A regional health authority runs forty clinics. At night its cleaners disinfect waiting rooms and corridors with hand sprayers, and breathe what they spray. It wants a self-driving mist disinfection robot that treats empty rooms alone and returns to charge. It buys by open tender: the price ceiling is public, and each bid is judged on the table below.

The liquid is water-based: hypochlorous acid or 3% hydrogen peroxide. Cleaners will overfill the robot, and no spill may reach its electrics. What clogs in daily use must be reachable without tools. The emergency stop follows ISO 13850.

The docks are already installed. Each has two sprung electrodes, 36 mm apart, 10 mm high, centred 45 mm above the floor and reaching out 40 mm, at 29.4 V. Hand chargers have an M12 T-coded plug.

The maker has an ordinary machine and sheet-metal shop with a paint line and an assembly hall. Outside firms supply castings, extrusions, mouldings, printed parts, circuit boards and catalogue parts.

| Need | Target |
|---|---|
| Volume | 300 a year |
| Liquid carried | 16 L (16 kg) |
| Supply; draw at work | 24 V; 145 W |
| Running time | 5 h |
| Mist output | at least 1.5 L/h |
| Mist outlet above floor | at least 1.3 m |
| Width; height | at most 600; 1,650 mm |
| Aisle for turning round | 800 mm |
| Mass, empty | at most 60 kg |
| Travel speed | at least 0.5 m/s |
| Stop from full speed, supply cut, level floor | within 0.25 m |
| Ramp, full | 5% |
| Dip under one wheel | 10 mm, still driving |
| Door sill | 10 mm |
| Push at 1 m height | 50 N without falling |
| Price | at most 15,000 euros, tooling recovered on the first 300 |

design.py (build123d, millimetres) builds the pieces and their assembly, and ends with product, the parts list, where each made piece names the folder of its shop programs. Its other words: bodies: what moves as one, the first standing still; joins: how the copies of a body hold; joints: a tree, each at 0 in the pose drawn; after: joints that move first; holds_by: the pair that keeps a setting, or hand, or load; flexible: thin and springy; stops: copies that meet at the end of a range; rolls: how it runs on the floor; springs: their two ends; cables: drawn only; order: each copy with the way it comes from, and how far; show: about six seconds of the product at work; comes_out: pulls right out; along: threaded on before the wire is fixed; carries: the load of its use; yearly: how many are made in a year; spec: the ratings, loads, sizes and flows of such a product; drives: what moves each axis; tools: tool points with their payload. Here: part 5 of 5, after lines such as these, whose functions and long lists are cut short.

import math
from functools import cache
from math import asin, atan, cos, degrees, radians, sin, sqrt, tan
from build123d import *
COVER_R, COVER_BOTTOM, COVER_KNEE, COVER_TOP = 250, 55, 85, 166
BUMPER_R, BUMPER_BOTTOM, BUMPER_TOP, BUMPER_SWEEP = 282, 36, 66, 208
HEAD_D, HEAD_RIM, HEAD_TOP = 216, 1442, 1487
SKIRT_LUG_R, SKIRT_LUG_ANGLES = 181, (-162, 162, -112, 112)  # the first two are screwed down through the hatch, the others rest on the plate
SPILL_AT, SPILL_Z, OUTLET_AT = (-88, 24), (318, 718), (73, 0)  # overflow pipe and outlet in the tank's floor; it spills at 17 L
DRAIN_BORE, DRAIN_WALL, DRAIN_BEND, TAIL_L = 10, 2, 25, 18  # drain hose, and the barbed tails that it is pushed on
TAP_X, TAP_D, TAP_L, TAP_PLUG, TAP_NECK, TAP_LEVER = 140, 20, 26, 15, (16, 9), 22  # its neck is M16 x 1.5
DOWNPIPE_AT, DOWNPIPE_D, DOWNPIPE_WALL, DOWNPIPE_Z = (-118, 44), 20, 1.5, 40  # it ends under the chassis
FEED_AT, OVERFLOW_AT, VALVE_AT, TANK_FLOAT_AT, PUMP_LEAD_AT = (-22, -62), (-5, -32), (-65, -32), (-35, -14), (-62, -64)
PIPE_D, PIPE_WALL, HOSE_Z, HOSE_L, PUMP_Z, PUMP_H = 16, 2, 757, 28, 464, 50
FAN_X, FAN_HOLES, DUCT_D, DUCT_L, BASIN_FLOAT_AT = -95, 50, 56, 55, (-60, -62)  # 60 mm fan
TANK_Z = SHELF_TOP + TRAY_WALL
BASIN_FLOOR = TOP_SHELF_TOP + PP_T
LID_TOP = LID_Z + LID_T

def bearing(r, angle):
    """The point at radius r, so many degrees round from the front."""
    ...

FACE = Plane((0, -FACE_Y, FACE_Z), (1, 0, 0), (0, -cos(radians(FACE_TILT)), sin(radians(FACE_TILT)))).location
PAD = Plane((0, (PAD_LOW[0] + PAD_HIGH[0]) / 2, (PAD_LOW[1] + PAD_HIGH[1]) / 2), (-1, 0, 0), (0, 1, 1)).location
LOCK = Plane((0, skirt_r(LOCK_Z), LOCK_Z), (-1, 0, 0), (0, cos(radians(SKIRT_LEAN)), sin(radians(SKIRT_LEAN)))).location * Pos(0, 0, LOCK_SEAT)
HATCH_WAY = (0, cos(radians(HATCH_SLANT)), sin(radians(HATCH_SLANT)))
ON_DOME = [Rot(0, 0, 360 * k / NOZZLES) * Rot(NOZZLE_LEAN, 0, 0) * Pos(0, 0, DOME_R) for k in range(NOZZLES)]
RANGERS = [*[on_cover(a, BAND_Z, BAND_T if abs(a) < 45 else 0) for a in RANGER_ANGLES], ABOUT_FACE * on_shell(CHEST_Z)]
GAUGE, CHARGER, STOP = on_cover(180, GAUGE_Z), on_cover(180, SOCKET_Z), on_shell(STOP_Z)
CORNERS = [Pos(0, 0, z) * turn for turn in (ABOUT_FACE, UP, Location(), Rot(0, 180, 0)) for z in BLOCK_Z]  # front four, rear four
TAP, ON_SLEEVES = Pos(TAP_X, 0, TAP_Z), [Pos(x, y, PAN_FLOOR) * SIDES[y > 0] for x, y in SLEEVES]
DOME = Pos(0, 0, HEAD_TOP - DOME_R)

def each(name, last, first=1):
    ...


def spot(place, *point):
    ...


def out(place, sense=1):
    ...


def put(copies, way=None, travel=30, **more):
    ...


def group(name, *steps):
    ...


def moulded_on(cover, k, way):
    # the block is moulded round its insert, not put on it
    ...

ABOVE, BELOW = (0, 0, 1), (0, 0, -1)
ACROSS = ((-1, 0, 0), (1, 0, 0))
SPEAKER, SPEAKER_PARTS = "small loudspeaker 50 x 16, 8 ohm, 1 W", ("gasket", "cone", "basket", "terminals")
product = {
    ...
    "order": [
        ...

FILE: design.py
        group("basin", put("Basin floor-1"), put(each("Standpipe", 2), ABOVE, 60), put("Basin wall-1", ABOVE), put("Drain valve-1", BELOW), put("Atomizer-1", ABOVE, 200), put("Atomizer nut-1", BELOW)),
        put("@basin", ABOVE, 320), put("Basin gasket-1", ABOVE),
        group("basin lid", put("Basin lid-1"), put("Air duct-1", BELOW), put("Mast socket-1", ABOVE),
              put("Basin float switch-1", BELOW), put("Float nut-2", ABOVE), put(["Blower frame-1", "Blower rotor-1"], ABOVE), put("Blower guard-1", ABOVE), put(each("Blower screw", 4), ABOVE, 50), put("Air filter-1", ABOVE)),
        put("@basin lid", ABOVE, 240), put(each("Basin lid screw", 4), ABOVE), put("Filler pipe-1", ABOVE, 310),
        *[moulded_on("Shell", k, out(p * Rot(0, 90, 0), -1)) for k, p in enumerate(CORNERS, 1)],
        group("face", put("Face surround-1"), put("Face lens-1", out(FACE)), put(each("Eye", 2), out(FACE)), put("Eye board-1", out(FACE, -1), 90), put(each("Eye board screw", 4), out(FACE, -1))),
        group("front shell", put("Front shell-1"), *[put(f"@Shell block {k}", (0, 1, 0)) for k in (1, 2, 3, 4)], put("@face", out(FACE), 90),
              put("Ranger sleeve-6", out(RANGERS[5])), put("Ranger-6", out(RANGERS[5], -1))),
        group("rear shell", put("Rear shell-1"), *[put(f"@Shell block {k}", (0, -1, 0)) for k in (5, 6, 7, 8)], put("Seam strip-1", BELOW),
              put("Screen gasket-1", out(PAD)), put(["Touchscreen-1", "Screen glass-1"], out(PAD)), put(each("Screen screw", 4), out(PAD, -1)),
              put(["Stop button body-1", "Stop button head-1"], out(STOP), 40), put("Stop button nut-1", out(STOP, -1)), put("Stop button contacts-1", out(STOP, -1))),
        *[put(f"@{shell} shell", path=[[0, s * 40, 43], [0, s * 200, 30]]) for s, shell in ((1, "rear"), (-1, "front"))], put("Filler seal-1", ABOVE),
        *[put([f"Shell screw-{k}" for k in screws], way) for screws, way in zip(((1, 2, 7, 8), (3, 4, 5, 6)), ACROSS)],
        group("right panel", put("Right panel-1"), put("Sill nut-1", ACROSS[0]), put("Sill-1", ACROSS[0]), put("Sill screw-1", ACROSS[0]),
              put([f"Speaker {part}-1" for part in SPEAKER_PARTS], ACROSS[1])),
        group("left panel", put("Left panel-1"), put("Sill nut-2", ACROSS[1]), put("Sill-2", ACROSS[1]), put("Sill screw-2", ACROSS[1]), put("Panel pull-1", ACROSS[1]), put("Pull screw-1", ACROSS[0]),
              put([f"Speaker {part}-2" for part in SPEAKER_PARTS], ACROSS[0]),
              put(["Mist potentiometer-1", "Potentiometer shaft-1"], ACROSS[0]), put("Potentiometer nut-1", ACROSS[1]), put("Mist knob-1", ACROSS[1])),
        put("@right panel", ACROSS[0], 40), put(each("Panel screw", 7), ACROSS[0]), put("@left panel", ACROSS[1], 40), put(each("Panel screw", 14, 8), ACROSS[1]),
        # All leads are plugged into the control board before the rear half of the skirt goes on.
        group("rear skirt", put("Rear skirt-1"), put("Waist trim-2", ABOVE, 80), put("Lock keeper-1", out(LOCK, -1)), *[put(f"Skirt lug-{k}", (*bearing(-1, a), 0)) for k, a in enumerate(SKIRT_LUG_ANGLES, 1)]),
        put("@rear skirt", (0, 1, 0), 220), put(each("Lug screw", 2), path=[[0, 0, 30], [0, 80, 0]]),
        group("hatch", put("Hatch-1"), put(["Lock barrel-1", "Lock plug-1"], out(LOCK)), put("Lock nut-1", out(LOCK, -1)), put("Lock cam-1", out(LOCK, -1)), put("Cam screw-1", out(LOCK, -1))),
        put("@hatch", HATCH_WAY, 60),  # with its key turned a quarter, and locked once it is in
        group("mast", put("Mast-1"), put("Mast collar-1", BELOW, 80), put("Mast foot-1", BELOW), put(each("Mast O-ring", 2), in_place="opened"),  # stretched, and let spring into their grooves
              put(each("Splash spacer", 3), BELOW), put("Splash plate-1", BELOW), put(each("Splash screw", 3), BELOW, 40), put("Head funnel-1", ABOVE), put("Head cap-1", ABOVE), *[put(f"Nozzle-{k}", out(p)) for k, p in enumerate(ON_DOME, 1)]),
        put("@mast", ABOVE, 120), put("Filler strainer-1", ABOVE, 110), group("cap", put("Filler cap-1"), put("Cap O-ring-1", in_place="opened")), put("@cap", ABOVE),
    ],
    "show": [
        {"light": True, "seconds": 0.5},
        {"move": {"mist knob": 120, "lidar": 720, "blower": 1440}, "seconds": 1},
        {"move": {"roll": 700, "lidar": 3600, "blower": 7200}, "seconds": 2.5, "steady": True},
        {"move": {"roll": 0, "lidar": 6480, "blower": 12960}, "seconds": 2, "steady": True},
    ],
    "spec": {
        "size": [2 * BUMPER_R, BUMPER_R + COVER_R, HEAD_TOP], "grams": 55000,
        "volts": 24, "watts": 145, "run_hours": 5,
        "flows": [{"of": "air", "bar": 0.001, "in": [FAN_X + 8, 17.5, LID_TOP + 27], "out": spot(DOME * ON_DOME[0]), "bore": 4},
                  {"of": "water", "bar": 0.1, "in": [FEED_AT[0], FEED_AT[1], PUMP_Z + 20], "out": [*FEED_AT, BASIN_FLOOR + 50], "bore": 6},
                  {"of": "water", "bar": 0.03, "in": [*SPILL_AT, SPILL_Z[1] - 3], "out": [*DOWNPIPE_AT, DOWNPIPE_Z + 3], "bore": 15},
                  {"of": "water", "bar": 0.04, "in": [*OUTLET_AT, TANK_Z], "out": spot(TAP, TAP_L / 2 + TAIL_L - 3, 0, 0), "open": {"drain tap": 90}, "shut": {"drain tap": 0}, "bore": 6}],
    },
}
